**Hand crimping tool for cable lugs**

**Who needs it and why**
- Electricians and cable crews who fit copper lugs on site, often where mains power is lacking and the cable is already in place.
- They need a two-handed indent crimping tool that one person can carry and use.

**What it must fit**
- Tubular copper lugs in eight sizes, 10 to 120 mm², with barrels 6 to 21 mm in outside diameter.
- An ordinary 120 mm² lug takes about 28 kN at full depth; the hardest takes 35 kN.

**Goals**
- One tool for all eight sizes, with nothing loose to swap or lose. The setting must be marked and must stay put between crimps.
- The lug goes in from the side.
- One closing stroke makes the crimp, to the same depth whoever does it.
- Hand force at most 500 N, including the hardest lugs. For large lugs the user may stand the tool on the floor and lean on it.

**Limits**
- Length at most 680 mm; mass at most 4.5 kg.
- Survives 800 N on the handle.
- Bears a 50 kN proof load without permanent set.
- Used outdoors in rain and dust, on dead cables only; no insulation is asked for.
- Parts that wear can be changed on a bench with hand tools.

**Business**
- 3,000 tools a year.
- A middle-priced product: cost matters, but the tool must last in a trade user's hands.
- The maker is a hand-tool works. It will pay for dies or moulds for three pieces at most, and one fitter assembles each tool at a bench.

The designer's answer:

**What 35 kN from two hands means**

35,000 N from 500 N needs a force ratio of 70, before friction. The ram must also travel far enough to clear a 21 mm barrel, in one stroke. Only the last part of that travel needs the high ratio, because the lug resists little at first.

The load cases are 35 kN in work, 50 kN in proof, and 800 N on the handle.

**Choosing the press and the size change**

| Choice | Option | At the brief's limits | Verdict |
|---|---|---|---|
| Force | Plain lever, 465 mm | The short arm would be 465/70 = 6.6 mm; two 12 mm pins need over 12 mm between centres | Loses |
| | Hydraulic pump | At a constant 70:1, 17 mm of ram takes 1.2 m of hand travel: several strokes | Loses |
| | Toggle | Fast at first, strong at the end | Chosen |
| Handle pivot | On the frame | The hand is about 400 mm from the pivot | Loses |
| | On the ram | The hand is about 465 mm away in the same tool length: a sixth more force | Chosen |
| Size change | Wheel with eight seats | Seats averaging 13.5 mm with 6 mm walls need a 50 mm pitch circle, so a wheel over 70 mm across | Loses |
| | One V nest moved by a screw | One seat for all barrels | Chosen |

**The toggle**

Two links of 50 mm centres run from the main pin to a knee pin. The handle's tongue carries the knee pin and, 18 mm further on, the ram pin. Opening the handle 75° draws the ram back 17.1 mm, so no return spring is needed.

With the hand 465 mm from the ram pin, the frictionless ratio is 24 wide open, 92 at 10° before the stop and about 540 at the stop. In those last 10° the ram moves only 0.5 mm.

The handle lands on a stud 2° short of straight. The toggle therefore never goes over centre, and the indenter always ends at one place. Wear of the stud hardly matters: 0.1 mm off its head, 86.5 mm from the ram pin, moves the ram about 0.001 mm. The open stop costs no extra piece, as the tongue's flat back lands on the floor of the ram's fork.

All load pins are 12 mm nominal, ground to 11.95. At 35 kN, before friction:
- Main pin in double shear: 17,500/112 = 156 MPa.
- Bearing in each 4.1 mm link: 17,500/(12 × 4.1) = 356 MPa.
- Bearing in the 8.4 mm tongue: 35,000/(12 × 8.4) = 347 MPa.

These pressures call for hardened eyes and case-hardened pins in molybdenum grease.

**Keeping the ram straight**

A slanted toggle lifts the ram's tail. The ram slides on the frame's bed, under a separate guide block, with 0.15 mm of play in height and in width. The block is separate so that the whole toggle can be lowered into the open slot first. With 800 N on the handle and a large lug met early, I estimate 15.7 kN on the block's rear pin; it is rated at 35.2 kN.

**Seating barrels from 6 to 21 mm**

The nest has a 75° V, 12 mm deep with a 4 mm root radius. A 21 mm barrel touches both flanks inside the 22 mm mouth; a 6 mm barrel lies in the root. An M18 × 1.5 screw moves the nest 15 mm in ten turns, which sets the final gap between indenter and V from 1.5 to 16.5 mm. Ticks mark gaps of 2.5 to 14 mm. Bare ticks would have to be counted, so each has its size in mm² engraved beyond it, upright to whoever holds the handles.

The screw's shoulder pushes the nest. A small set screw, its dog in a groove of the tip, only pulls it back. The dog has 0.1 mm of play, so the last turn should be inward. The thread's lead angle is 1.6°, so crimping load cannot turn it. A sprung brass plug drags on the thread against shaking.

**The frame as a C-clamp**

The 35 kN pulls on the frame off-centre, through the spine below the jaw. A keel 9 mm thick deepens the spine. Beside the foot, nominal stress at the bed is 35,000/930 + 35,000 × 32 × 19/136,000, or about 200 MPa. Without the keel it would be about 340 MPa. The foot and the rear paddle reach nearly the same level, so the tool can rest on both while the user leans on the handle.

**Pieces, materials and processes**

The three shaped tools go to the frame, the handle and the ram. The rest comes from bar, plate, sheet or wire.

| Piece | Material | Process and what it asks |
|---|---|---|
| Frame | 42CrMo4, 34 HRC | Drop forged, then milled, drilled and tapped; 5° draft, rounded edges. Hardened before cutting, so no fit or thread distorts |
| Handle | 42CrMo4, 46 HRC | Drop forged I section; tongue milled, eyes honed after hardening |
| Ram with indenter | 42CrMo4, 50 HRC | Investment cast; fork milled, sliding faces ground |
| Links (2) | 42CrMo4, 46 HRC | Laser cut, reamed, hardened, ground |
| Main pin, toggle pins (2) | 16MnCr5, 60 HRC case | Turned, ground; the play comes off the pin |
| Guide block | 42CrMo4, 46 HRC | Milled from bar, sole ground |
| Nest | 42CrMo4, 48 HRC | Milled from bar, V root finish-milled |
| Adjusting screw, stop stud | 42CrMo4, toughened | Turned; thread relief under the knob |
| Spacer | 11SMnPb30 | Turned |
| Brake plug; spring | Brass C360; spring steel | Turned; coiled |
| Scale plates (2) | Aluminium 5052-H32 | Laser cut and engraved, anodised |

Bought parts are two 5 mm guide pins, an 8 mm cross pin, two snap rings, the M4 nest screw and eight scale rivets. The forgings are powder coated. Ram, links and load pins are blackened and greased.

**Order of assembly**

1. Drive the stop stud into its post.
2. Join handle, ram, toggle pins, links and spacer on the bench, with a spare pin through the links' free eyes.
3. Lower this group into the slot. The main pin pushes the spare one out; fit both snap rings.
4. Lay in the guide block and press in its pins.
5. Set the nest on the bed, run in the adjusting screw, then fit the nest screw.
6. Insert brake plug and spring, squeeze the spring and press in the cross pin.
7. Rivet on both scales.

**Check against the brief**

| Target | Verdict |
|---|---|
| Eight sizes, 6 to 21 mm barrels | Met in geometry; sample crimps to be tested |
| Nothing loose, marked setting | Met: nothing is loose, and eight ticks on each side carry the sizes from 10 to 120 mm² |
| Setting stays put | Thread locks under load; brake drag to be tested |
| Side entry | Met: 10 mm opening at the smallest tick, 21.5 mm at the largest |
| One stroke, same depth | Met in part: the depth is the same if the handle is closed right to its stop, but nothing forces the user to finish the stroke. A ratchet must keep the handle from reopening before the stop, with a release for jams |
| Hand force 500 N | Estimated 370 to 430 N at 28 kN. Missed at 35 kN: 456 to 533 N, to be tested. With the hand only 400 mm from the ram pin it would take up to 620 N, so both handles are 65 mm longer than that: 620 × 400/465 = 533 N. The tongue's neck takes about a sixth more stress for it. Links of 100 mm must save the rest, with the handle opening 80° to keep the ram's stroke. At a given ram place the force goes with √(1 + 18/link length): 533 × √(1.18/1.36) = 496 N, too close to call met before a test |
| 800 N on the handle | To be tested; estimated peak about 1,000 MPa at the tongue's neck; yield about 1,350 |
| 50 kN without set | To be tested, but a miss is expected: local yield is likely at the V's root, the tongue's web and the cheeks at the main pin. All three need more steel, to be worked out at 50 kN, and the head gains mass. The tongue must grow thicker, as eyes further apart would cost hand force |
| Length 680 mm | Met: 661 mm, or 676 mm with the knob right out, so the shear ring and the added steel may lengthen the head by 4 mm at most |
| Mass 4.5 kg | About 4.3 kg estimated as modelled. Missed with the changes: I estimate 0.4 kg more for the longer links and the frame beside them, so 4.7 kg before added steel, ratchet and shear ring. The spine beside the toggle, where the cheeks share its load, must be recessed to win this back; to be weighed |
| Rain and dust | Coated and greased but unsealed; to be tested |
| Bench service | Met for pins, links, ram, handle, nest and screw: main, guide and cross pins drive out through open holes, and the nest screw is reached from the jaw. The stop stud sits in a blind hole and must be pulled by its head; to be tested |
| Three shaped tools | Met: two forgings and one casting, three in all |
| One fitter at a bench | Not shown; a trial build must prove and time the seven steps |
| Middle price | Not costed |

These weak spots remain, and I accept only the second:
- Nothing limits the force. A knob set tighter than the tick on a full barrel can overload the eyes and the nest. A replaceable shear ring behind the nest must give way first, above the 50 kN proof load and before any other part breaks; its load has to be proved by test. The nest also needs room to back off, as the screw's tip now meets the floor of its pocket after 0.5 mm.

- The largest barrel enters with only 0.5 mm to spare at its own setting.
- The pivots and the V's root have a finite life on the largest lugs, so they are replaceable. That life isn't known yet, nor the frame's or the tongue's. The buyer must say how many crimps a trade user expects, and fatigue must be worked out for that number before release.

The model below still lacks five changes: the ratchet, the longer links, the added steel, the recessed spine and the shear ring. All of them hold up its release, the links, added steel and spine first, because the forging dies depend on them.

design.py (build123d, millimetres) builds the pieces and their assembly, and ends with product, the parts list, where each made piece names the folder of its shop programs. Its other words: bodies: what moves as one, the first standing still; joins: how the copies of a body hold; joints: a tree, each at 0 in the pose drawn; holds_by: the pair that keeps a setting, or hand, or load; flexible: thin and springy; stops: copies that meet at the end of a range; loops: pins that close a linkage; order: each copy with the way it comes from, and how far; show: about six seconds of the product at work; stands: false if it is held, hung or bolted down; yearly: how many are made in a year; spec: the ratings, loads, sizes and flows of such a product.

FILE: design.py
"""Dieless indent crimper for cable lugs of 10 to 120 mm2."""
from functools import cache
from math import asin, copysign, cos, degrees, radians, sin, tan

from build123d import *


# The main pin is the origin, the ram runs along X and the forgings part on z = 0.
# Outlines are rows of (x, y, corner radius); paddles are rows of (x, outer y, inner y, half width).
DRAFT, EDGE, ROOT_R, WEB_HALF, WEB_DRAFT = 5, 2, 3, 2.5, 35
FADE_R, FAR = 400, 500  # the sweep into a paddle; a cut that runs right out

# Toggle: its case-hardened pins, the ram and the thread run in molybdenum grease
PIN_D, MAIN_PIN_L, PIN_CHAMFER = 12, 32.5, 0.5
PIN_PLAY = 0.05
RING_WIRE, RING_GAP, RING_GROOVE_R = 1, 3, 0.6  # snap ring DIN 7993 A12 at each end of the main pin
LINK_LENGTH, ARM_LENGTH = 50, 18  # main pin to knee, knee to ram pin
SHUT_ANGLE, SWING = 2, 75  # the handle stops short of straight
EYE_R, LINK_T, TONGUE_T = 8.5, 4.1, 8.4
SPACER_D, SPACER_BORE = 17, 12.2
TOGGLE_PIN_L, TOGGLE_PIN_CHAMFER = 16.8, 0.3  # the cheeks keep these two pins in


def toggle(angle):
    """The link's angle and the ram pin's place when the handle stands angle off straight."""
    lift = asin(ARM_LENGTH * sin(radians(angle)) / LINK_LENGTH)
    return degrees(lift), LINK_LENGTH * cos(lift) + ARM_LENGTH * cos(radians(angle))


def wedge(x, tip, r, half_angle):
    """Outline rows of a round-ended wedge on the ram's axis, from x to its tip."""
    apex = tip - r + r / sin(radians(half_angle))
    half = (apex - x) * tan(radians(half_angle))
    return [(x, -half, 0), (apex, 0, r), (x, half, 0)]


LINK_ANGLE, RAM_X = toggle(SHUT_ANGLE)
KNEE = (LINK_LENGTH * cos(radians(LINK_ANGLE)), -LINK_LENGTH * sin(radians(LINK_ANGLE)))
LINK_SWING, STROKE = toggle(SHUT_ANGLE + SWING)[0] - LINK_ANGLE, RAM_X - toggle(SHUT_ANGLE + SWING)[1]

# Frame, as forged
HEAD_HALF, KEEL_HALF, FOOT_HALF, GRIP_HALF = 14, 4.5, 16.5, 7
CHEEK_TOP, BLOCK_TOP, BLOCK_ROUND = -23.5, -19.5, 10
HEAD = [(-12.5, -13, 4), (17, -13, 30), (42.5, CHEEK_TOP, 30), (99.5, CHEEK_TOP, 6), (99.5, 10.5, 4), (150.5, 10.5, 4), (150.5, BLOCK_TOP, 6),
        (196, BLOCK_TOP, 8), (196, 5, 50), (187, 33, 14), (150, 48, 10), (-12.5, 48, 4)]
CROWN = [(BLOCK_TOP - 0.3, 0, 0), (BLOCK_TOP + 2, HEAD_HALF + 0.2, BLOCK_ROUND), (0, HEAD_HALF + 0.2, 0), (0, 0, 0)]  # in y and z
BACK, BACK_DRAFT = [(-70, -44, 12), (220, -44, 12), (220, 45.5, 12), (14, 45.5, 12)], 30
KEEL = [(-36, 61.5, 3), (12, 34, 3), (178, 33, 3), (157, 61.5, 6)]
FOOT = [(118, 52, 5.5), (161, 52, 5.5), (161, 64, 5.5), (118, 64, 5.5)]
PANEL, PANEL_DEEP = [(10, 3, 5), (46, -15, 8), (62, -15, 4), (66, -8.5, 4), (88, -8.5, 5), (88, 23, 7), (25, 23, 6)], 0.8
DIMPLE, DIMPLE_DEEP = [(163, -2, 5), (180, -2, 5), (175, 19, 4), (165, 19, 4)], 1.5
POST_X, POST_R, POST_END = -14, 9, 12
GRIP = [(-454, 45, 3), (-375, 44, 300), (-323, 44, 300), (-47, 34.5, 6), (-19, 5, 4), (0, 5, 4), (24, 31, 4), (-22, 63, 12),
        (-315, 63, 300), (-410, 59, 200), (-454, 52, 3)]
GRIP_WEB = [(-410, 47.5, 5), (-323, 48, 200), (-45, 39.5, 10), (-14, 9.2, 7), (10, 34.8, 5.2), (-23.5, 58, 8), (-320, 58.5, 200), (-410, 62, 5)]
GRIP_FADE = (-280, -400)
GRIP_PADDLE = [(-290, 62, 58.5, 4), (-315, 62.6, 57.5, 7), (-340, 63.3, 56.5, 9.5), (-365, 63.4, 55.3, 12), (-390, 62.8, 54, 13.5),
               (-413, 61.6, 52.8, 13), (-431, 59.6, 51.3, 11), (-443, 57.4, 50, 8), (-450, 55.2, 49, 5), (-453, 53.2, 48.5, 2)]

# Frame, as machined
BED_Y, JAW_X, BLOCK_X, END_X, JAW_R = 13, 97, 153, 194, 4
SLOT_W, SLOT_X, SLOT_R = 17, -9.5, 6
EDGE_BREAK = 0.3  # on the milled rims of slot, post, jaw and end block; not drawn
RELIEF_X, RELIEF_Y, RELIEF_R = -12, 10, 3  # room for the links' eyes
GROOVE_X, GROOVE_W, GROOVE_DEEP, GROOVE_ROOT = (100.5, 146), 10, 3.5, 1.5  # guides the nest; it ends short of the jaw's corner
STOP_X, STOP_Y = -18.5, -15
STUD_HEAD_D, STUD_HEAD_H = 7, 2.4
STUD_D, STUD_L, STUD_PRESS, STUD_DEEP = 4, 10, 0.05, 12  # knurled shank
POST_TOP = STOP_Y + STUD_HEAD_H
GUIDE_PINS, GUIDE_PIN_D = [(74.5, -17.5), (86.5, -17.5)], 5  # hardened dowel pins ISO 8734
GUIDE_SEAT = 4.97  # the cheeks are cut with an undersize dowel reamer
CROSS_PIN, CROSS_PIN_D = (178.5, 26), 8  # grooved pin ISO 8740, drawn plain
BRAKE_D, PLUG_D, PLUG_L = 6, 5.8, 5  # a sprung plug rubs on the thread
SPOT_D, BRAKE_MOUTH = 8, 34  # the brake's bore starts on a spot face
SPRING_D, SPRING_WIRE, SPRING_FREE, SPRING_COILS = 5.5, 0.7, 11, 4

# Moving handle
LEVER_HALF = 7
LEVER = [(-427, -39.5, 2.6), (-337, -65, 60), (20, -42, 40), (35, -19.3, 10), (50.5, -19.3, 20), (RAM_X + 13.5, -11, 11),
         (RAM_X + 13.5, 13.8, 11), (40, 13.8, 14), (6, -11, 12), (-332, -42.5, 40), (-426, -32.5, 2.6)]
LEVER_WEB = [(-400, -38, 5), (-401, -51, 5), (-335, -60, 40), (10, -37.5, 9), (8, -17.5, 9), (-332, -47, 40)]
LEVER_FADE = (-330, -400)
LEVER_PADDLE = [(-315, -62, -58.5, 4), (-333, -63.6, -57, 7), (-351, -62.4, -53.5, 10), (-371, -58.4, -48, 12.5), (-392, -53, -41.5, 13.5),
                (-413, -46.5, -35, 13), (-431, -40.5, -30.5, 11), (-443, -36, -28, 8), (-450, -32.8, -27.3, 4.8), (-453, -30.6, -27.8, 1.4)]
TONGUE_CORNER, TONGUE_R = (6.5, -18), 6  # the tongue runs between the links
STOP_FACE = (-40, 8)  # the flat that lands on the stud
TONGUE_EYE, TONGUE_LOW, NECK_X, NECK_R = 12, 12.3, 31.5, 12  # the tongue's milled outline
FORK_DEEP, BACK_CHAMFER, BACK_CHAMFER_L = 12.5, 0.4, 36  # wide open, the tongue's back lies flat on the floor of the ram's fork
TONGUE_BACK = [(x, ((x - RAM_X) * cos(radians(SWING)) - FORK_DEEP) / sin(radians(SWING))) for x in (LINK_LENGTH, RAM_X + TONGUE_EYE)]
TONGUE = [(-FAR, -FAR, 0), (NECK_X, -FAR, 0), (NECK_X, TONGUE_BACK[0][1], NECK_R), (*TONGUE_BACK[0], NECK_R), (*TONGUE_BACK[1], TONGUE_EYE),
          (RAM_X + TONGUE_EYE, TONGUE_LOW, TONGUE_EYE), (-FAR, TONGUE_LOW, 0)]

# Ram and guide block
RAM_T, RAM_HALF, RAM_FRONT = 16.85, 12.95, 104
RAM_PLAY, FORK_W, FORK_ROOT = 0.1, 8.7, 0.5
TAIL_R, TAIL_RAMP, RAMP_R = 9, (1.6, 4.2), 2.5  # the tail is cut down for the links' eyes to swing over it
NOSE_TIP, NOSE_R, NOSE_ANGLE = 116.5, 3, 12
NOSE_T, NOSE_TAPER, NOSE_EDGE, NOSE_BLEND = 6, 8, 2.5, 1.5  # short, tapered and rounded along the cable: it folds the barrel without cutting it
RAM_BODY = [(RAM_FRONT, RAM_HALF, 0), (RAM_X - TAIL_R, RAM_HALF, TAIL_R), (RAM_X - TAIL_R, -TAIL_R, TAIL_R),
            (RAM_X + TAIL_RAMP[0], -TAIL_R, RAMP_R), (RAM_X + TAIL_RAMP[1], -RAM_HALF, RAMP_R), (RAM_FRONT, -RAM_HALF, 0)]
GUIDE_X, GUIDE_Y = (64, 93), (-22.8, -RAM_HALF - RAM_PLAY)
GUIDE_HOLE, NOTCH, NOTCH_W = 5.02, 7, 9  # the tongue rises into a slanted notch between the sole's two lands

# Nest: takes tubular lug barrels of 6 to 21 outside; each passes between jaw and horn at its own setting
NEST_X, NEST_T, NEST_HALF, HEEL_R, NEST_EDGE = (106, 138), 20, 12.9, 4.5, 1
VEE_X, VEE_R, VEE_ANGLE = 118, 4, 75
FLARE = 3  # the vee's bottom is countersunk from both sides, for the palm of a short lug
RAIL_W, RAIL_H, RAIL_END, RAIL_RAMP_R, RAIL_ROOT = 9.9, 2.1, 123, 6.5, 0.2
INDEX_X, INDEX_L, INDEX_DEEP = 121, 6, 0.4
VEE = wedge(NEST_X[0], VEE_X, VEE_R, VEE_ANGLE / 2)
NEST = [(NEST_X[0], NEST_HALF + RAIL_H, 0), (RAIL_END, NEST_HALF + RAIL_H, 0), (RAIL_END + RAIL_H, NEST_HALF, RAIL_RAMP_R),
        (NEST_X[1], NEST_HALF, HEEL_R), (NEST_X[1], -NEST_HALF, NEST_EDGE), (NEST_X[0], -NEST_HALF, 0)]
TRAVEL = BLOCK_X - NEST_X[1]

# Adjusting screw: ISO metric fine thread M18 x 1.5, 6g in 6H
SCREW_D, PITCH, KNOB_D, KNOB_L, KNOB_R = 18, 1.5, 29, 13, 3
NECK_D, NECK_L, SCREW_CHAMFER, CENTRE_DEEP = 15.6, 4, 1.2, 2  # thread relief and centre hole
POCKET_D, POCKET_DEEP, POCKET_R, TIP_D, TIP_L, TIP_GROOVE_D, TIP_GROOVE_W = 8, 7.5, 1, 7.8, 7, 5, 2.6
NEST_SCREW_BACK = 4
NEST_SCREW = (4, 10, 2.5, 2, 2)  # set screw ISO 4028 (thread, length, dog, dog's length, socket); the dog runs in the tip's groove

# Scale plates: one tick a size, 10 to 120 mm2, at the gap between indenter and vee
PLATE_X, PLATE_W, PLATE_H, PLATE_T = 128.5, 47, 22, 0.8
GAPS = (2.5, 4, 5.5, 7, 8.5, 10, 12, 14)  # at each the indenter displaces more than the air between the strands
TICK_W, TICK_DEEP, TICK_PITCH, TICK_ROWS = 0.3, 0.3, 4.5, (0, 7, 12, 14)
SIZES, SIZE_ROW = ("10", "16", "25", "35", "50", "70", "95", "120"), 18.2  # engraved beyond the ticks, upright to whoever holds the handles
DIGIT_W, DIGIT_H, DIGIT_PITCH = 1.4, 2.4, 2.3
BARS = {"a": (0, 1), "b": (1, 0.5), "c": (1, -0.5), "d": (0, -1), "e": (-1, -0.5), "f": (-1, 0.5), "g": (0, 0)}  # a digit's seven bars, in half widths and heights
DIGITS = {"0": "abcdef", "1": "bc", "2": "abdeg", "3": "abcdg", "5": "acdfg", "6": "acdefg", "7": "abc", "9": "abcdfg"}
RIVET = (2, 4, 3.5, 1.2)  # grooved pin ISO 8746 (shank, length, head, head height), drawn plain
RIVET_GRID, RIVET_HOLE, RIVET_DEEP = (40, 13.5), 2.3, 4.5
PLATE_Y = BED_Y + PLATE_H / 2
RIVETS = [(PLATE_X + i * RIVET_GRID[0] / 2, PLATE_Y + j * RIVET_GRID[1] / 2) for i in (-1, 1) for j in (-1, 1)]

LINK_Z = (SLOT_W + TONGUE_T) / 4
SHANK_L = END_X - NEST_X[1]
RING_Z = HEAD_HALF + RING_GROOVE_R
NEST_SCREW_AT = (NEST_X[1] - NEST_SCREW_BACK, -NEST_HALF, 0)
SPRING_Y = SCREW_D / 2 + PLUG_L
SPRING_L = CROSS_PIN[1] - CROSS_PIN_D / 2 - SPRING_Y
BASE = (Align.CENTER, Align.CENTER, Align.MIN)


def outline(rows):
    """A polygon with round corners."""
    with BuildSketch() as face:
        Polygon(*[row[:2] for row in rows], align=None)
        for x, y, r in rows:
            if r:
                fillet(face.vertices().sort_by_distance((x, y))[0], r)
    return face.sketch


def pad(face, height, draft=DRAFT, edge=EDGE, fade=None):
    """A drafted, round-edged pad on the parting; over the span fade it sinks to the web."""
    with BuildPart() as part:
        extrude(face, height + bool(fade), dir=(0, 0, 1), taper=draft)
        if fade:
            with BuildSketch(Plane.XZ):
                low = WEB_HALF + 0.5
                add(outline([(-FAR, 0, 0), (FAR, 0, 0), (FAR, height, 0), (fade[0], height, FADE_R), (fade[1], low, FADE_R), (-FAR, low, 0)]))
            extrude(amount=FAR, both=True, mode=Mode.INTERSECT)
        top = [f for f in part.faces() if f.normal_at().Z > 0.99]
        fillet(Shell(top).edges().filter_by(lambda e: sum(e in f.edges() for f in top) == 1), edge)
    return part.part


def dent(rows, top, floor, edge=ROOT_R):
    """The die's boss that sinks a recess from top to floor."""
    return pad(outline(rows), top + 0.3 - floor, WEB_DRAFT, edge).mirror(Plane.XY).moved(Pos(Z=top + 0.3))


def paddle(rows):
    """The outer flange, flared into a leaf that is domed for the palm."""
    with BuildPart() as part:
        for x, outer, inner, half in rows:
            thick = inner - outer
            lean = copysign(half * tan(radians(DRAFT)), thick)
            rim = inner - lean - 0.25 * thick
            with BuildSketch(Plane.YZ.offset(x)):
                with BuildLine():
                    Bezier((outer, 0), (outer + 0.8 * lean, 0.8 * half), (outer + lean + 0.15 * thick, half), (rim, half))
                    Bezier((rim, half), (inner - lean, half), (inner - lean, half), (inner, 0))
                    Line((inner, 0), (outer, 0))
                make_face()
        loft()
    return part.part


def pocket(x0, x1, width, r, floor, root=0):
    """A round-cornered pocket, open toward -Y."""
    with BuildPart() as part:
        with BuildSketch(Plane.XZ.offset(-floor)):
            with Locations(((x0 + x1) / 2, 0)):
                if 2 * r < width:
                    RectangleRounded(x1 - x0, width, r)
                else:
                    SlotOverall(x1 - x0, width)
        extrude(amount=FAR)
        if root:
            fillet(part.edges().group_by(Axis.Y)[-1], root)
    return part.part


def drilled(d, depth, at, along):
    """A blind hole with the drill's point."""
    with BuildPart() as part:
        with BuildSketch(Plane.XZ):
            Polygon((0, 0), (d / 2, 0), (d / 2, depth), (0, depth + d / 2 / tan(radians(59))), align=None)
        revolve(axis=Axis.Z)
    return Plane(at, z_dir=along) * part.part


@cache
def frame_forging():
    with BuildPart() as head:
        add(pad(outline(HEAD), HEAD_HALF))
        add(pad(outline(BACK), HEAD_HALF, BACK_DRAFT, 4), mode=Mode.INTERSECT)
        add(dent(PANEL, HEAD_HALF, HEAD_HALF - PANEL_DEEP, 1), mode=Mode.SUBTRACT)
        add(dent(DIMPLE, HEAD_HALF, HEAD_HALF - DIMPLE_DEEP, 2), mode=Mode.SUBTRACT)
        with BuildSketch(Plane.YZ.offset(BLOCK_X - 10)):  # the end block's rounded crown
            with Locations((BLOCK_TOP, HEAD_HALF)):
                Rectangle(24, 24)
            add(outline(CROWN), mode=Mode.SUBTRACT)
        extrude(amount=FAR, mode=Mode.SUBTRACT)
        add(pad(outline(KEEL), KEEL_HALF))
        add(pad(outline(FOOT), FOOT_HALF, edge=ROOT_R))
        roots = head.edges().filter_by(GeomType.LINE).filter_by_position(Axis.Z, KEEL_HALF - 0.01, KEEL_HALF + 0.01)
        fillet([roots.sort_by_distance((PLATE_X, y, KEEL_HALF))[0] for y in (BACK[2][1], FOOT[0][1])], ROOT_R)  # head and foot blend into the keel
    with BuildPart() as frame:
        add(pad(outline(GRIP), GRIP_HALF, fade=GRIP_FADE))
        add(dent(GRIP_WEB, GRIP_HALF, WEB_HALF), mode=Mode.SUBTRACT)
        add(paddle(GRIP_PADDLE))
        add(head.part)
        with BuildSketch():  # stop post
            with Locations((POST_X, 0)):
                add(outline([(0, POST_TOP - 2, 0), (-POST_R, POST_TOP - 1, 1), (-POST_R, POST_END, 4), (0, POST_END + 1, 0)]))
        revolve(axis=Axis((POST_X, 0, 0), (0, 1, 0)), revolution_arc=180)
        mirror(about=Plane.XY)
    return frame.part


def make_frame():
    with BuildPart() as frame:
        add(frame_forging())
        with BuildSketch():  # jaw opening, knob seat, top of the post
            add(outline([(JAW_X, -FAR, 0), (BLOCK_X, -FAR, 0), (BLOCK_X, BED_Y, JAW_R), (JAW_X, BED_Y, JAW_R)]))
            with Locations((END_X + 10, 0)):
                Rectangle(20, FAR)
            with Locations((POST_X, POST_TOP - 5)):
                Rectangle(4 * POST_R, 10)
        extrude(amount=FOOT_HALF, both=True, mode=Mode.SUBTRACT)
        add(pocket(SLOT_X, JAW_X + 20, SLOT_W, SLOT_R, BED_Y), mode=Mode.SUBTRACT)
        add(pocket(RELIEF_X, 10, SLOT_W, RELIEF_R, RELIEF_Y), mode=Mode.SUBTRACT)
        add(pocket(*GROOVE_X, GROOVE_W, GROOVE_W / 2, BED_Y + GROOVE_DEEP, GROOVE_ROOT), mode=Mode.SUBTRACT)
        with BuildSketch():  # pin holes
            Circle(PIN_D / 2)
            with Locations(GUIDE_PINS):
                Circle(GUIDE_SEAT / 2)
            with Locations(CROSS_PIN):
                Circle(CROSS_PIN_D / 2)
        extrude(amount=FOOT_HALF, both=True, mode=Mode.SUBTRACT)
        with Locations(Plane.YZ.offset(BLOCK_X)):
            Cylinder(SCREW_D / 2, END_X - BLOCK_X, align=BASE, mode=Mode.SUBTRACT)
        with Locations(Plane((CROSS_PIN[0], 0, 0), z_dir=(0, 1, 0))):
            Cylinder(BRAKE_D / 2, BRAKE_MOUTH, align=BASE, mode=Mode.SUBTRACT)
            with Locations((0, 0, BRAKE_MOUTH)):
                Cylinder(SPOT_D / 2, FAR, align=BASE, mode=Mode.SUBTRACT)
        add(drilled(STUD_D, STUD_DEEP, (STOP_X, POST_TOP, 0), (0, 1, 0)), mode=Mode.SUBTRACT)
        add([drilled(RIVET[0], RIVET_DEEP, (x, y, side * HEAD_HALF), (0, 0, -side)) for x, y in RIVETS for side in (1, -1)], mode=Mode.SUBTRACT)
    return frame.part


@cache
def handle_forging():
    with BuildPart() as handle:
        add(pad(outline(LEVER), LEVER_HALF, fade=LEVER_FADE))
        add(dent(LEVER_WEB, LEVER_HALF, WEB_HALF), mode=Mode.SUBTRACT)
        add(paddle(LEVER_PADDLE))
        mirror(about=Plane.XY)
    return handle.part


def make_handle():
    x, y = TONGUE_CORNER
    with BuildPart() as handle:
        add(handle_forging())
        extrude(outline(TONGUE), HEAD_HALF, both=True, mode=Mode.INTERSECT)
        with BuildSketch(Plane.XY.offset(TONGUE_T / 2), Plane.XY.offset(-TONGUE_T / 2 - LEVER_HALF)):  # tongue
            add(outline([(x, y, TONGUE_R), (JAW_X, y, 0), (JAW_X, FAR, 0), (x, FAR, 0)]))
        extrude(amount=LEVER_HALF, mode=Mode.SUBTRACT)
        with BuildSketch():  # stop face and eyes
            add(outline([(STOP_FACE[0], STOP_Y, 0), (STOP_FACE[1], STOP_Y, TONGUE_R), (STOP_FACE[1], 0, 0), (STOP_FACE[0], 0, 0)]))
            with Locations(KNEE, (RAM_X, 0)):
                Circle(PIN_D / 2)
        extrude(amount=HEAD_HALF, both=True, mode=Mode.SUBTRACT)
        back = Vector(TONGUE_BACK[0]) - Vector(TONGUE_BACK[1])
        with BuildSketch(Plane(TONGUE_BACK[1], (0, 0, 1), back)):  # the back's edges clear the fork's corners
            with Locations((TONGUE_T / 2, 0), (-TONGUE_T / 2, 0)):
                RegularPolygon(BACK_CHAMFER, 4)
        extrude(amount=BACK_CHAMFER_L, mode=Mode.SUBTRACT)
    return handle.part


def make_ram():
    with BuildPart() as ram:
        extrude(outline(wedge(RAM_FRONT - NOSE_R, NOSE_TIP, NOSE_R, NOSE_ANGLE)), RAM_T, both=True)
        with BuildSketch(Plane.XZ):  # the indenter's taper along the cable
            taper = [(NOSE_TIP - back, NOSE_T / 2 + back * tan(radians(NOSE_TAPER))) for back in (RAM_T, -1)]
            Polygon(*[(x, -z) for x, z in taper], *taper[::-1], align=None)
        extrude(amount=RAM_HALF, both=True, mode=Mode.INTERSECT)
        fillet(ram.edges().filter_by(GeomType.ELLIPSE), NOSE_EDGE)
        extrude(outline(RAM_BODY), RAM_T / 2, both=True)
        fillet(ram.faces().filter_by(Plane.YZ).sort_by(Axis.X)[-1].inner_wires()[0].edges(), NOSE_BLEND)
        with Locations((RAM_X, 0)):
            Hole(PIN_D / 2)
        with BuildSketch(Plane.XZ):  # fork
            with Locations((RAM_X + FORK_DEEP, 0)):
                RectangleRounded(FAR, FORK_W, FORK_ROOT, align=(Align.MAX, Align.CENTER))
        extrude(amount=FAR, both=True, mode=Mode.SUBTRACT)
    return ram.part


def make_nest():
    with BuildPart() as nest:
        extrude(outline([*VEE, *NEST]), NEST_T / 2, both=True)
        with BuildSketch(Plane.YZ.offset(NEST_X[0])):  # sole, either side of the rail
            with Locations([(NEST_HALF + 5, side * (RAIL_W / 2 + 5)) for side in (1, -1)]):
                RectangleRounded(10, 10, RAIL_ROOT)
        extrude(amount=FAR, mode=Mode.SUBTRACT)
        with BuildSketch(Plane.XZ.offset(-NEST_HALF - 1)):  # a fine line in each side, read against the scale
            with Locations([(INDEX_X, side * NEST_T / 2) for side in (1, -1)]):
                RegularPolygon(INDEX_DEEP, 4)
        extrude(amount=INDEX_L + 1, mode=Mode.SUBTRACT)
        with Locations([Plane((VEE_X - VEE_R, 0, side * NEST_T / 2), z_dir=(0, 0, -side)) for side in (1, -1)]):
            Cone(VEE_R + FLARE, 0, VEE_R + FLARE, align=BASE, mode=Mode.SUBTRACT)
        with Locations(Plane((NEST_X[1], 0, 0), z_dir=(-1, 0, 0))):
            Cylinder(POCKET_D / 2, POCKET_DEEP, align=BASE, mode=Mode.SUBTRACT)
        fillet(nest.edges(Select.LAST).sort_by(Axis.X)[0], POCKET_R)
        with Locations(Plane(NEST_SCREW_AT, z_dir=(0, 1, 0))):
            Cylinder(NEST_SCREW[0] / 2, NEST_HALF, align=BASE, mode=Mode.SUBTRACT)
    return nest.part


def make_guide_block():
    with BuildPart() as block:
        with BuildSketch():
            with Locations((GUIDE_X[0], GUIDE_Y[0])):
                Rectangle(GUIDE_X[1] - GUIDE_X[0], GUIDE_Y[1] - GUIDE_Y[0], align=Align.MIN)
            with Locations(GUIDE_PINS):
                Circle(GUIDE_HOLE / 2, mode=Mode.SUBTRACT)
        extrude(amount=RAM_T / 2, both=True)
        with BuildSketch():
            with Locations((GUIDE_X[0], GUIDE_Y[1])):
                RegularPolygon(NOTCH, 4)
        extrude(amount=NOTCH_W / 2, both=True, mode=Mode.SUBTRACT)
    return block.part


def make_link():
    with BuildPart() as link:
        with BuildSketch():
            SlotCenterPoint((LINK_LENGTH / 2, 0), (LINK_LENGTH, 0), 2 * EYE_R)
            with Locations((0, 0), (LINK_LENGTH, 0)):
                Circle(PIN_D / 2, mode=Mode.SUBTRACT)
        extrude(amount=LINK_T)
    return link.part


def make_adjusting_screw():
    with BuildPart() as screw:
        Cylinder(SCREW_D / 2, SHANK_L - NECK_L, align=BASE)
        chamfer(screw.edges().filter_by(GeomType.CIRCLE), SCREW_CHAMFER)
        Cylinder(NECK_D / 2, SHANK_L, align=BASE)
        with Locations((0, 0, SHANK_L)):  # knob: the knurl rolled on its rim is not drawn
            Cylinder(KNOB_D / 2, KNOB_L, align=BASE)
        fillet(screw.edges().sort_by(Axis.Z)[-1], KNOB_R)
        with Locations((0, 0, -TIP_L)):
            Cylinder(TIP_D / 2, TIP_L, align=BASE)
        chamfer(screw.edges().sort_by(Axis.Z)[0], PIN_CHAMFER)
        with Locations((0, 0, -TIP_L)):
            Cone(CENTRE_DEEP * tan(radians(30)), 0, CENTRE_DEEP, align=BASE, mode=Mode.SUBTRACT)
        with BuildSketch(Plane.XY.offset(-NEST_SCREW_BACK)):  # groove for the nest screw
            Circle(TIP_D)
            Circle(TIP_GROOVE_D / 2, mode=Mode.SUBTRACT)
        extrude(amount=TIP_GROOVE_W / 2, both=True, mode=Mode.SUBTRACT)
    return screw.part


def rod(d, length, edge, bore=0, align=Align.CENTER):
    with BuildPart() as part:
        Cylinder(d / 2, length, align=align)
        chamfer(part.edges().filter_by(GeomType.CIRCLE), edge)
        if bore:
            Hole(bore / 2)
    return part.part


def make_main_pin():
    with BuildPart() as pin:
        add(rod(PIN_D - PIN_PLAY, MAIN_PIN_L, PIN_CHAMFER))
        with Locations((0, 0, RING_Z), (0, 0, -RING_Z)):
            Torus((PIN_D - RING_WIRE) / 2 + RING_GROOVE_R, RING_GROOVE_R, mode=Mode.SUBTRACT)
    return pin.part


def make_snap_ring():
    with BuildPart() as ring:
        Torus(PIN_D / 2, RING_WIRE / 2, major_angle=360 - 2 * degrees(asin(RING_GAP / PIN_D)))
    return ring.part


def make_toggle_pin():
    return rod(PIN_D - PIN_PLAY, TOGGLE_PIN_L, TOGGLE_PIN_CHAMFER)


def make_spacer():
    return rod(SPACER_D, TONGUE_T, PIN_CHAMFER, SPACER_BORE)


def make_brake_plug():
    return rod(PLUG_D, PLUG_L, PIN_CHAMFER)


def make_brake_spring():
    with BuildPart() as spring:
        Cylinder(SPRING_D / 2, SPRING_L, align=BASE)
        Hole(SPRING_D / 2 - SPRING_WIRE)
    return spring.part


def ticks(side):
    """Each tick starts beside the nest's index line and fans out."""
    starts = [INDEX_X + gap - (VEE_X - NOSE_TIP) - PLATE_X for gap in GAPS]
    ends = [(k - (len(GAPS) - 1) / 2) * TICK_PITCH for k in range(len(GAPS))]
    return [[(x, side * (row - PLATE_H / 2)) for x, row in zip((a, a, b, b), TICK_ROWS)] for a, b in zip(starts, ends)]


def size_bars(side):
    """The places of the size numbers' level bars and of their upright bars."""
    level, upright = [], []
    for tick, size in zip(ticks(side), SIZES):
        for k, digit in enumerate(size):
            y = side * (SIZE_ROW - PLATE_H / 2) + ((len(size) - 1) / 2 - k) * DIGIT_PITCH
            for across, up in [BARS[bar] for bar in DIGITS[digit]]:
                (upright if across else level).append((tick[-1][0] + up * DIGIT_H / 2, y - across * DIGIT_W / 2))
    return level, upright


def scale_plate(side):
    with BuildPart() as plate:
        with BuildSketch():
            Rectangle(PLATE_W, PLATE_H)
            with GridLocations(*RIVET_GRID, 2, 2):
                Circle(RIVET_HOLE / 2, mode=Mode.SUBTRACT)
        extrude(amount=PLATE_T)
        with BuildSketch(Plane.XY.offset(PLATE_T)):
            for tick in ticks(side):
                with BuildLine():
                    Polyline(tick)
                    offset(amount=TICK_W / 2)
                make_face()
            level, upright = size_bars(side)
            with Locations(level):
                Rectangle(TICK_W, DIGIT_W + TICK_W)
            with Locations(upright):
                Rectangle(DIGIT_H / 2 + TICK_W, TICK_W)
        extrude(amount=-TICK_DEEP, mode=Mode.SUBTRACT)
    return plate.part


def make_upper_scale():
    return scale_plate(1)


def make_lower_scale():
    return scale_plate(-1)


def make_scale_rivet():
    d, length, head_d, head_h = RIVET
    with BuildPart() as pin:
        with BuildSketch(Plane.XZ):
            with BuildLine():
                TangentArc((0, head_h), (head_d / 2, 0), tangent=(1, 0))
                Polyline((head_d / 2, 0), (d / 2, 0), (d / 2, 0.3 * d - length), (0.38 * d, -length), (0, -length), (0, head_h))
            make_face()
        revolve(axis=Axis.Z)
    return pin.part


def make_stop_stud():
    with BuildPart() as stud:
        Cylinder(STUD_HEAD_D / 2, STUD_HEAD_H, align=BASE)
        with Locations((0, 0, -STUD_L)):
            Cylinder((STUD_D + STUD_PRESS) / 2, STUD_L, align=BASE)
        ends = stud.edges().filter_by(GeomType.CIRCLE).sort_by(Axis.Z)
        chamfer([ends[0], ends[-1]], PIN_CHAMFER)
    return stud.part


def make_guide_pin():
    return rod(GUIDE_PIN_D, 2 * HEAD_HALF, GUIDE_PIN_D / 10, align=BASE)


def make_cross_pin():
    return rod(CROSS_PIN_D, 2 * HEAD_HALF, CROSS_PIN_D / 10, align=BASE)


def make_nest_screw():
    d, length, dog_d, dog_l, socket = NEST_SCREW
    with BuildPart() as screw:
        with Locations(Plane.XY.reverse()):
            Cylinder(d / 2, length - dog_l, align=BASE)
            Cylinder(dog_d / 2, length, align=BASE)
        with BuildSketch():
            RegularPolygon(socket / 2, 6, major_radius=False)
        extrude(amount=-socket, mode=Mode.SUBTRACT)
    return screw.part


MID = FOOT_HALF


def at(x=0, y=0, z=0, turn=(0, 0, 0)):
    return Location((x, y, MID + z), turn)


if __name__ == "__main__":
    link, ring, toggle_pin, guide_pin, rivet = make_link(), make_snap_ring(), make_toggle_pin(), make_guide_pin(), make_scale_rivet()
    assembly = Compound(children=[
        at() * make_frame(),  # Frame-1
        at() * make_handle(),  # Handle-1
        at() * make_ram(),  # Ram-1
        *[at(0, 0, side * LINK_Z - LINK_T / 2, (0, 0, -LINK_ANGLE)) * link for side in (1, -1)],  # Link
        at() * make_spacer(),  # Spacer-1
        at() * make_main_pin(),  # Main pin-1
        *[at(0, 0, side * RING_Z) * ring for side in (1, -1)],  # Snap ring
        *[at(x, y) * toggle_pin for x, y in (KNEE, (RAM_X, 0))],  # Toggle pin
        at() * make_guide_block(),  # Guide block-1
        *[at(x, y, -HEAD_HALF) * guide_pin for x, y in GUIDE_PINS],  # Guide pin
        at(STOP_X, POST_TOP, 0, (90, 0, 0)) * make_stop_stud(),  # Stop stud-1
        at() * make_nest(),  # Nest-1
        at(NEST_X[1], 0, 0, (0, 90, 0)) * make_adjusting_screw(),  # Adjusting screw-1
        at(*NEST_SCREW_AT, (90, 0, 0)) * make_nest_screw(),  # Nest screw-1
        at(CROSS_PIN[0], SPRING_Y - PLUG_L / 2, 0, (-90, 0, 0)) * make_brake_plug(),  # Brake plug-1
        at(CROSS_PIN[0], SPRING_Y, 0, (-90, 0, 0)) * make_brake_spring(),  # Brake spring-1
        at(*CROSS_PIN, -HEAD_HALF) * make_cross_pin(),  # Cross pin-1
        at(PLATE_X, PLATE_Y, HEAD_HALF) * make_upper_scale(),  # Upper scale-1
        at(PLATE_X, PLATE_Y, -HEAD_HALF, (180, 0, 0)) * make_lower_scale(),  # Lower scale-1
        *[at(x, y, side * (HEAD_HALF + PLATE_T), (90 - 90 * side, 0, 0)) * rivet for side in (1, -1) for x, y in RIVETS],  # Scale rivet
    ])

ALLOY, CASE, BLACK = "alloy steel 42CrMo4", "case-hardening steel 16MnCr5", "blackened steel"
UP, DOWN, FRONT, BACKWARD = [0, 0, 1], [0, 0, -1], [0, -1, 0], [0, 1, 0]
TURNS = 360 * TRAVEL / PITCH
rivets = [f"Scale rivet-{k}" for k in range(1, 9)]
product = {
    "name": "Indent crimper for cable lugs, 10 to 120 mm2",
    "yearly": 3000,
    "pieces": {
        "Frame": {"folder": "frame", "material": ALLOY, "finish": "#cc161b paint",
                  "threads": [{"male": False, "d": SCREW_D, "pitch": PITCH, "from": [BLOCK_X, 0, 0], "to": [END_X, 0, 0]}]},
        "Handle": {"folder": "handle", "material": ALLOY, "finish": "#f2bf18 paint"},
        "Ram": {"folder": "ram", "material": ALLOY, "finish": BLACK},
        "Link": {"folder": "link", "material": ALLOY, "finish": BLACK},
        "Spacer": {"folder": "spacer", "material": "free-cutting steel 11SMnPb30", "finish": BLACK},
        "Main pin": {"folder": "main_pin", "material": CASE, "finish": BLACK},
        "Toggle pin": {"folder": "toggle_pin", "material": CASE, "finish": BLACK},
        "Guide block": {"folder": "guide_block", "material": ALLOY, "finish": BLACK},
        "Nest": {"folder": "nest", "material": ALLOY, "finish": BLACK},
        "Adjusting screw": {"folder": "adjusting_screw", "material": ALLOY, "finish": BLACK,
                            "threads": [{"male": True, "d": SCREW_D, "pitch": PITCH, "from": [0, 0, 0], "to": [0, 0, SHANK_L - NECK_L]}]},
        "Brake plug": {"folder": "brake_plug", "material": "brass C360", "finish": "brass"},
        "Brake spring": {"folder": "brake_spring", "material": "spring steel", "finish": BLACK},
        "Upper scale": {"folder": "upper_scale", "material": "aluminium 5052-H32", "finish": "aluminium"},
        "Lower scale": {"folder": "lower_scale", "material": "aluminium 5052-H32", "finish": "aluminium"},
        "Stop stud": {"folder": "stop_stud", "material": ALLOY, "finish": BLACK},
        "Guide pin": {"bought": "hardened dowel pin 5 m6 x 28, steel, ISO 8734, 35.2 kN", "material": "hardened steel, 60 HRC", "finish": BLACK, "grams": 4.3},
        "Cross pin": {"bought": "grooved pin 8 x 28, full-length grooves, steel, ISO 8740, 45.2 kN", "material": "mild steel", "finish": BLACK, "grams": 11},
        "Snap ring": {"bought": "round wire snap ring DIN 7993 A12, on a shaft 12, wire 1", "material": "spring steel", "finish": BLACK, "grams": 0.21, "flexible": True},
        "Nest screw": {"bought": "set screw with dog point ISO 4028 M4 x 10, 45H, with locking patch", "material": "alloy steel", "finish": "zinc steel", "grams": 0.7,
                       "threads": [{"male": True, "d": NEST_SCREW[0], "pitch": 0.7, "from": [0, 0, 0], "to": [0, 0, NEST_SCREW[3] - NEST_SCREW[1]]}]},
        "Scale rivet": {"bought": "grooved pin 2 x 4, round head, steel, ISO 8746", "material": "mild steel", "finish": "zinc steel", "grams": 0.15},
    },
    # Toggle pins and spacer are free to turn, and the brake plug to slide; only the toggle pins are listed, each with one neighbour
    "bodies": {"frame": ["Frame-1"], "ram": ["Ram-1", "Toggle pin-2"], "handle": ["Handle-1"], "links": ["Link-1", "Link-2", "Toggle pin-1"],
               "screw": ["Adjusting screw-1"], "nest": ["Nest-1", "Nest screw-1"]},
    "joins": [*[[pin, "Frame-1", "press"] for pin in ("Guide pin-1", "Guide pin-2", "Cross pin-1", "Stop stud-1", *rivets)],
              ["Snap ring-1", "Main pin-1", "snap"], ["Snap ring-2", "Main pin-1", "snap"]],
    "joints": [
        {"name": "ram", "type": "slide", "on": "frame", "moves": "ram", "at": [RAM_X, 0, MID], "axis": [1, 0, 0], "range": [-STROKE, 0]},
        {"name": "handle", "type": "hinge", "on": "ram", "moves": "handle", "at": [RAM_X, 0, MID], "axis": UP, "range": [0, SWING], "holds_by": "hand"},
        {"name": "links", "type": "hinge", "on": "frame", "moves": "links", "at": [0, 0, MID], "axis": DOWN, "range": [0, LINK_SWING]},
        {"name": "knob", "type": "screw", "on": "frame", "moves": "screw", "at": [END_X, 0, MID], "axis": [1, 0, 0], "pitch": PITCH, "range": [0, TURNS],
         "holds_by": ["Brake plug-1", "Adjusting screw-1"]},
        {"name": "nest", "type": "slide", "on": "frame", "moves": "nest", "at": [NEST_X[1], 0, MID], "axis": [1, 0, 0], "range": [0, TRAVEL]},
    ],
    "loops": [{"between": ["links", "handle"], "at": [*KNEE, MID], "axis": UP},
              {"between": ["nest", "screw"], "at": [NEST_X[1], 0, MID], "axis": [1, 0, 0]}],
    "stops": [{"joint": "handle", "at": 0, "between": ["Handle-1", "Stop stud-1"]},
              {"joint": "handle", "at": SWING, "between": ["Handle-1", "Ram-1"]},
              {"joint": "knob", "at": 0, "between": ["Adjusting screw-1", "Frame-1"]},
              {"joint": "knob", "at": TURNS, "between": ["Nest-1", "Frame-1"]}],
    "order": [
        {"put": ["Frame-1"]},
        {"put": ["Stop stud-1"], "from": FRONT, "travel": 20},
        {"group": "toggle", "steps": [
            {"put": ["Handle-1"]},
            {"put": ["Ram-1"], "from": [1, 0, 0], "travel": 30},
            {"put": ["Toggle pin-1", "Toggle pin-2"], "from": UP, "travel": 20},
            {"put": ["Link-2"], "from": DOWN, "travel": 15},
            {"put": ["Spacer-1"], "from": UP, "travel": 20},
            {"put": ["Link-1"], "from": UP, "travel": 15}]},
        {"put": ["@toggle"], "from": FRONT, "travel": 50},  # a spare toggle pin holds links and spacer in line until the main pin pushes it out
        {"put": ["Main pin-1"], "from": UP, "travel": 35},
        {"put": ["Snap ring-1"], "from": UP, "travel": 5},
        {"put": ["Snap ring-2"], "from": DOWN, "travel": 5},
        {"put": ["Guide block-1"], "from": FRONT, "travel": 20},
        {"put": ["Guide pin-1", "Guide pin-2"], "from": UP, "travel": 30},
        {"put": ["Nest-1"], "path": [[TRAVEL - 1, 0, 0], [0, -45, 0]]},
        {"put": ["Adjusting screw-1"], "from": [1, 0, 0], "travel": 70},
        {"put": ["Nest screw-1"], "from": FRONT, "travel": 20},
        {"put": ["Brake plug-1"], "from": BACKWARD, "travel": 60},
        {"put": ["Brake spring-1"], "from": BACKWARD, "travel": 55},
        {"put": ["Cross pin-1"], "from": UP, "travel": 30},  # a tapered drift goes ahead of it and squeezes the spring
        {"put": ["Upper scale-1"], "from": UP, "travel": 10},
        {"put": rivets[:4], "from": UP, "travel": 10},
        {"put": ["Lower scale-1"], "from": DOWN, "travel": 10},
        {"put": rivets[4:], "from": DOWN, "travel": 10}],
    "show": [{"move": {"knob": 4 * 360}, "seconds": 1.5}, {"move": {"handle": SWING}, "seconds": 1.5},
             {"move": {"handle": 0}, "seconds": 2}, {"move": {"knob": 0}, "seconds": 1}],
    "stands": False,
    "spec": {"size": [665, None, None], "grams": 4300,
             "mates": [["Nest-1", "lug barrel 10 to 120 mm2"]],
             # The ram reaches this force only at the end of its travel, not all along it
             "work": [{"drive": "handle", "by": "arm", "out": "ram", "travel": 17, "newtons": 35000}],
             "loads": [{"joint": "handle", "newtons": 800}, {"on": "Nest-1", "newtons": 35000, "way": [1, 0, 0], "at": [VEE_X, 0, MID]}]},
}
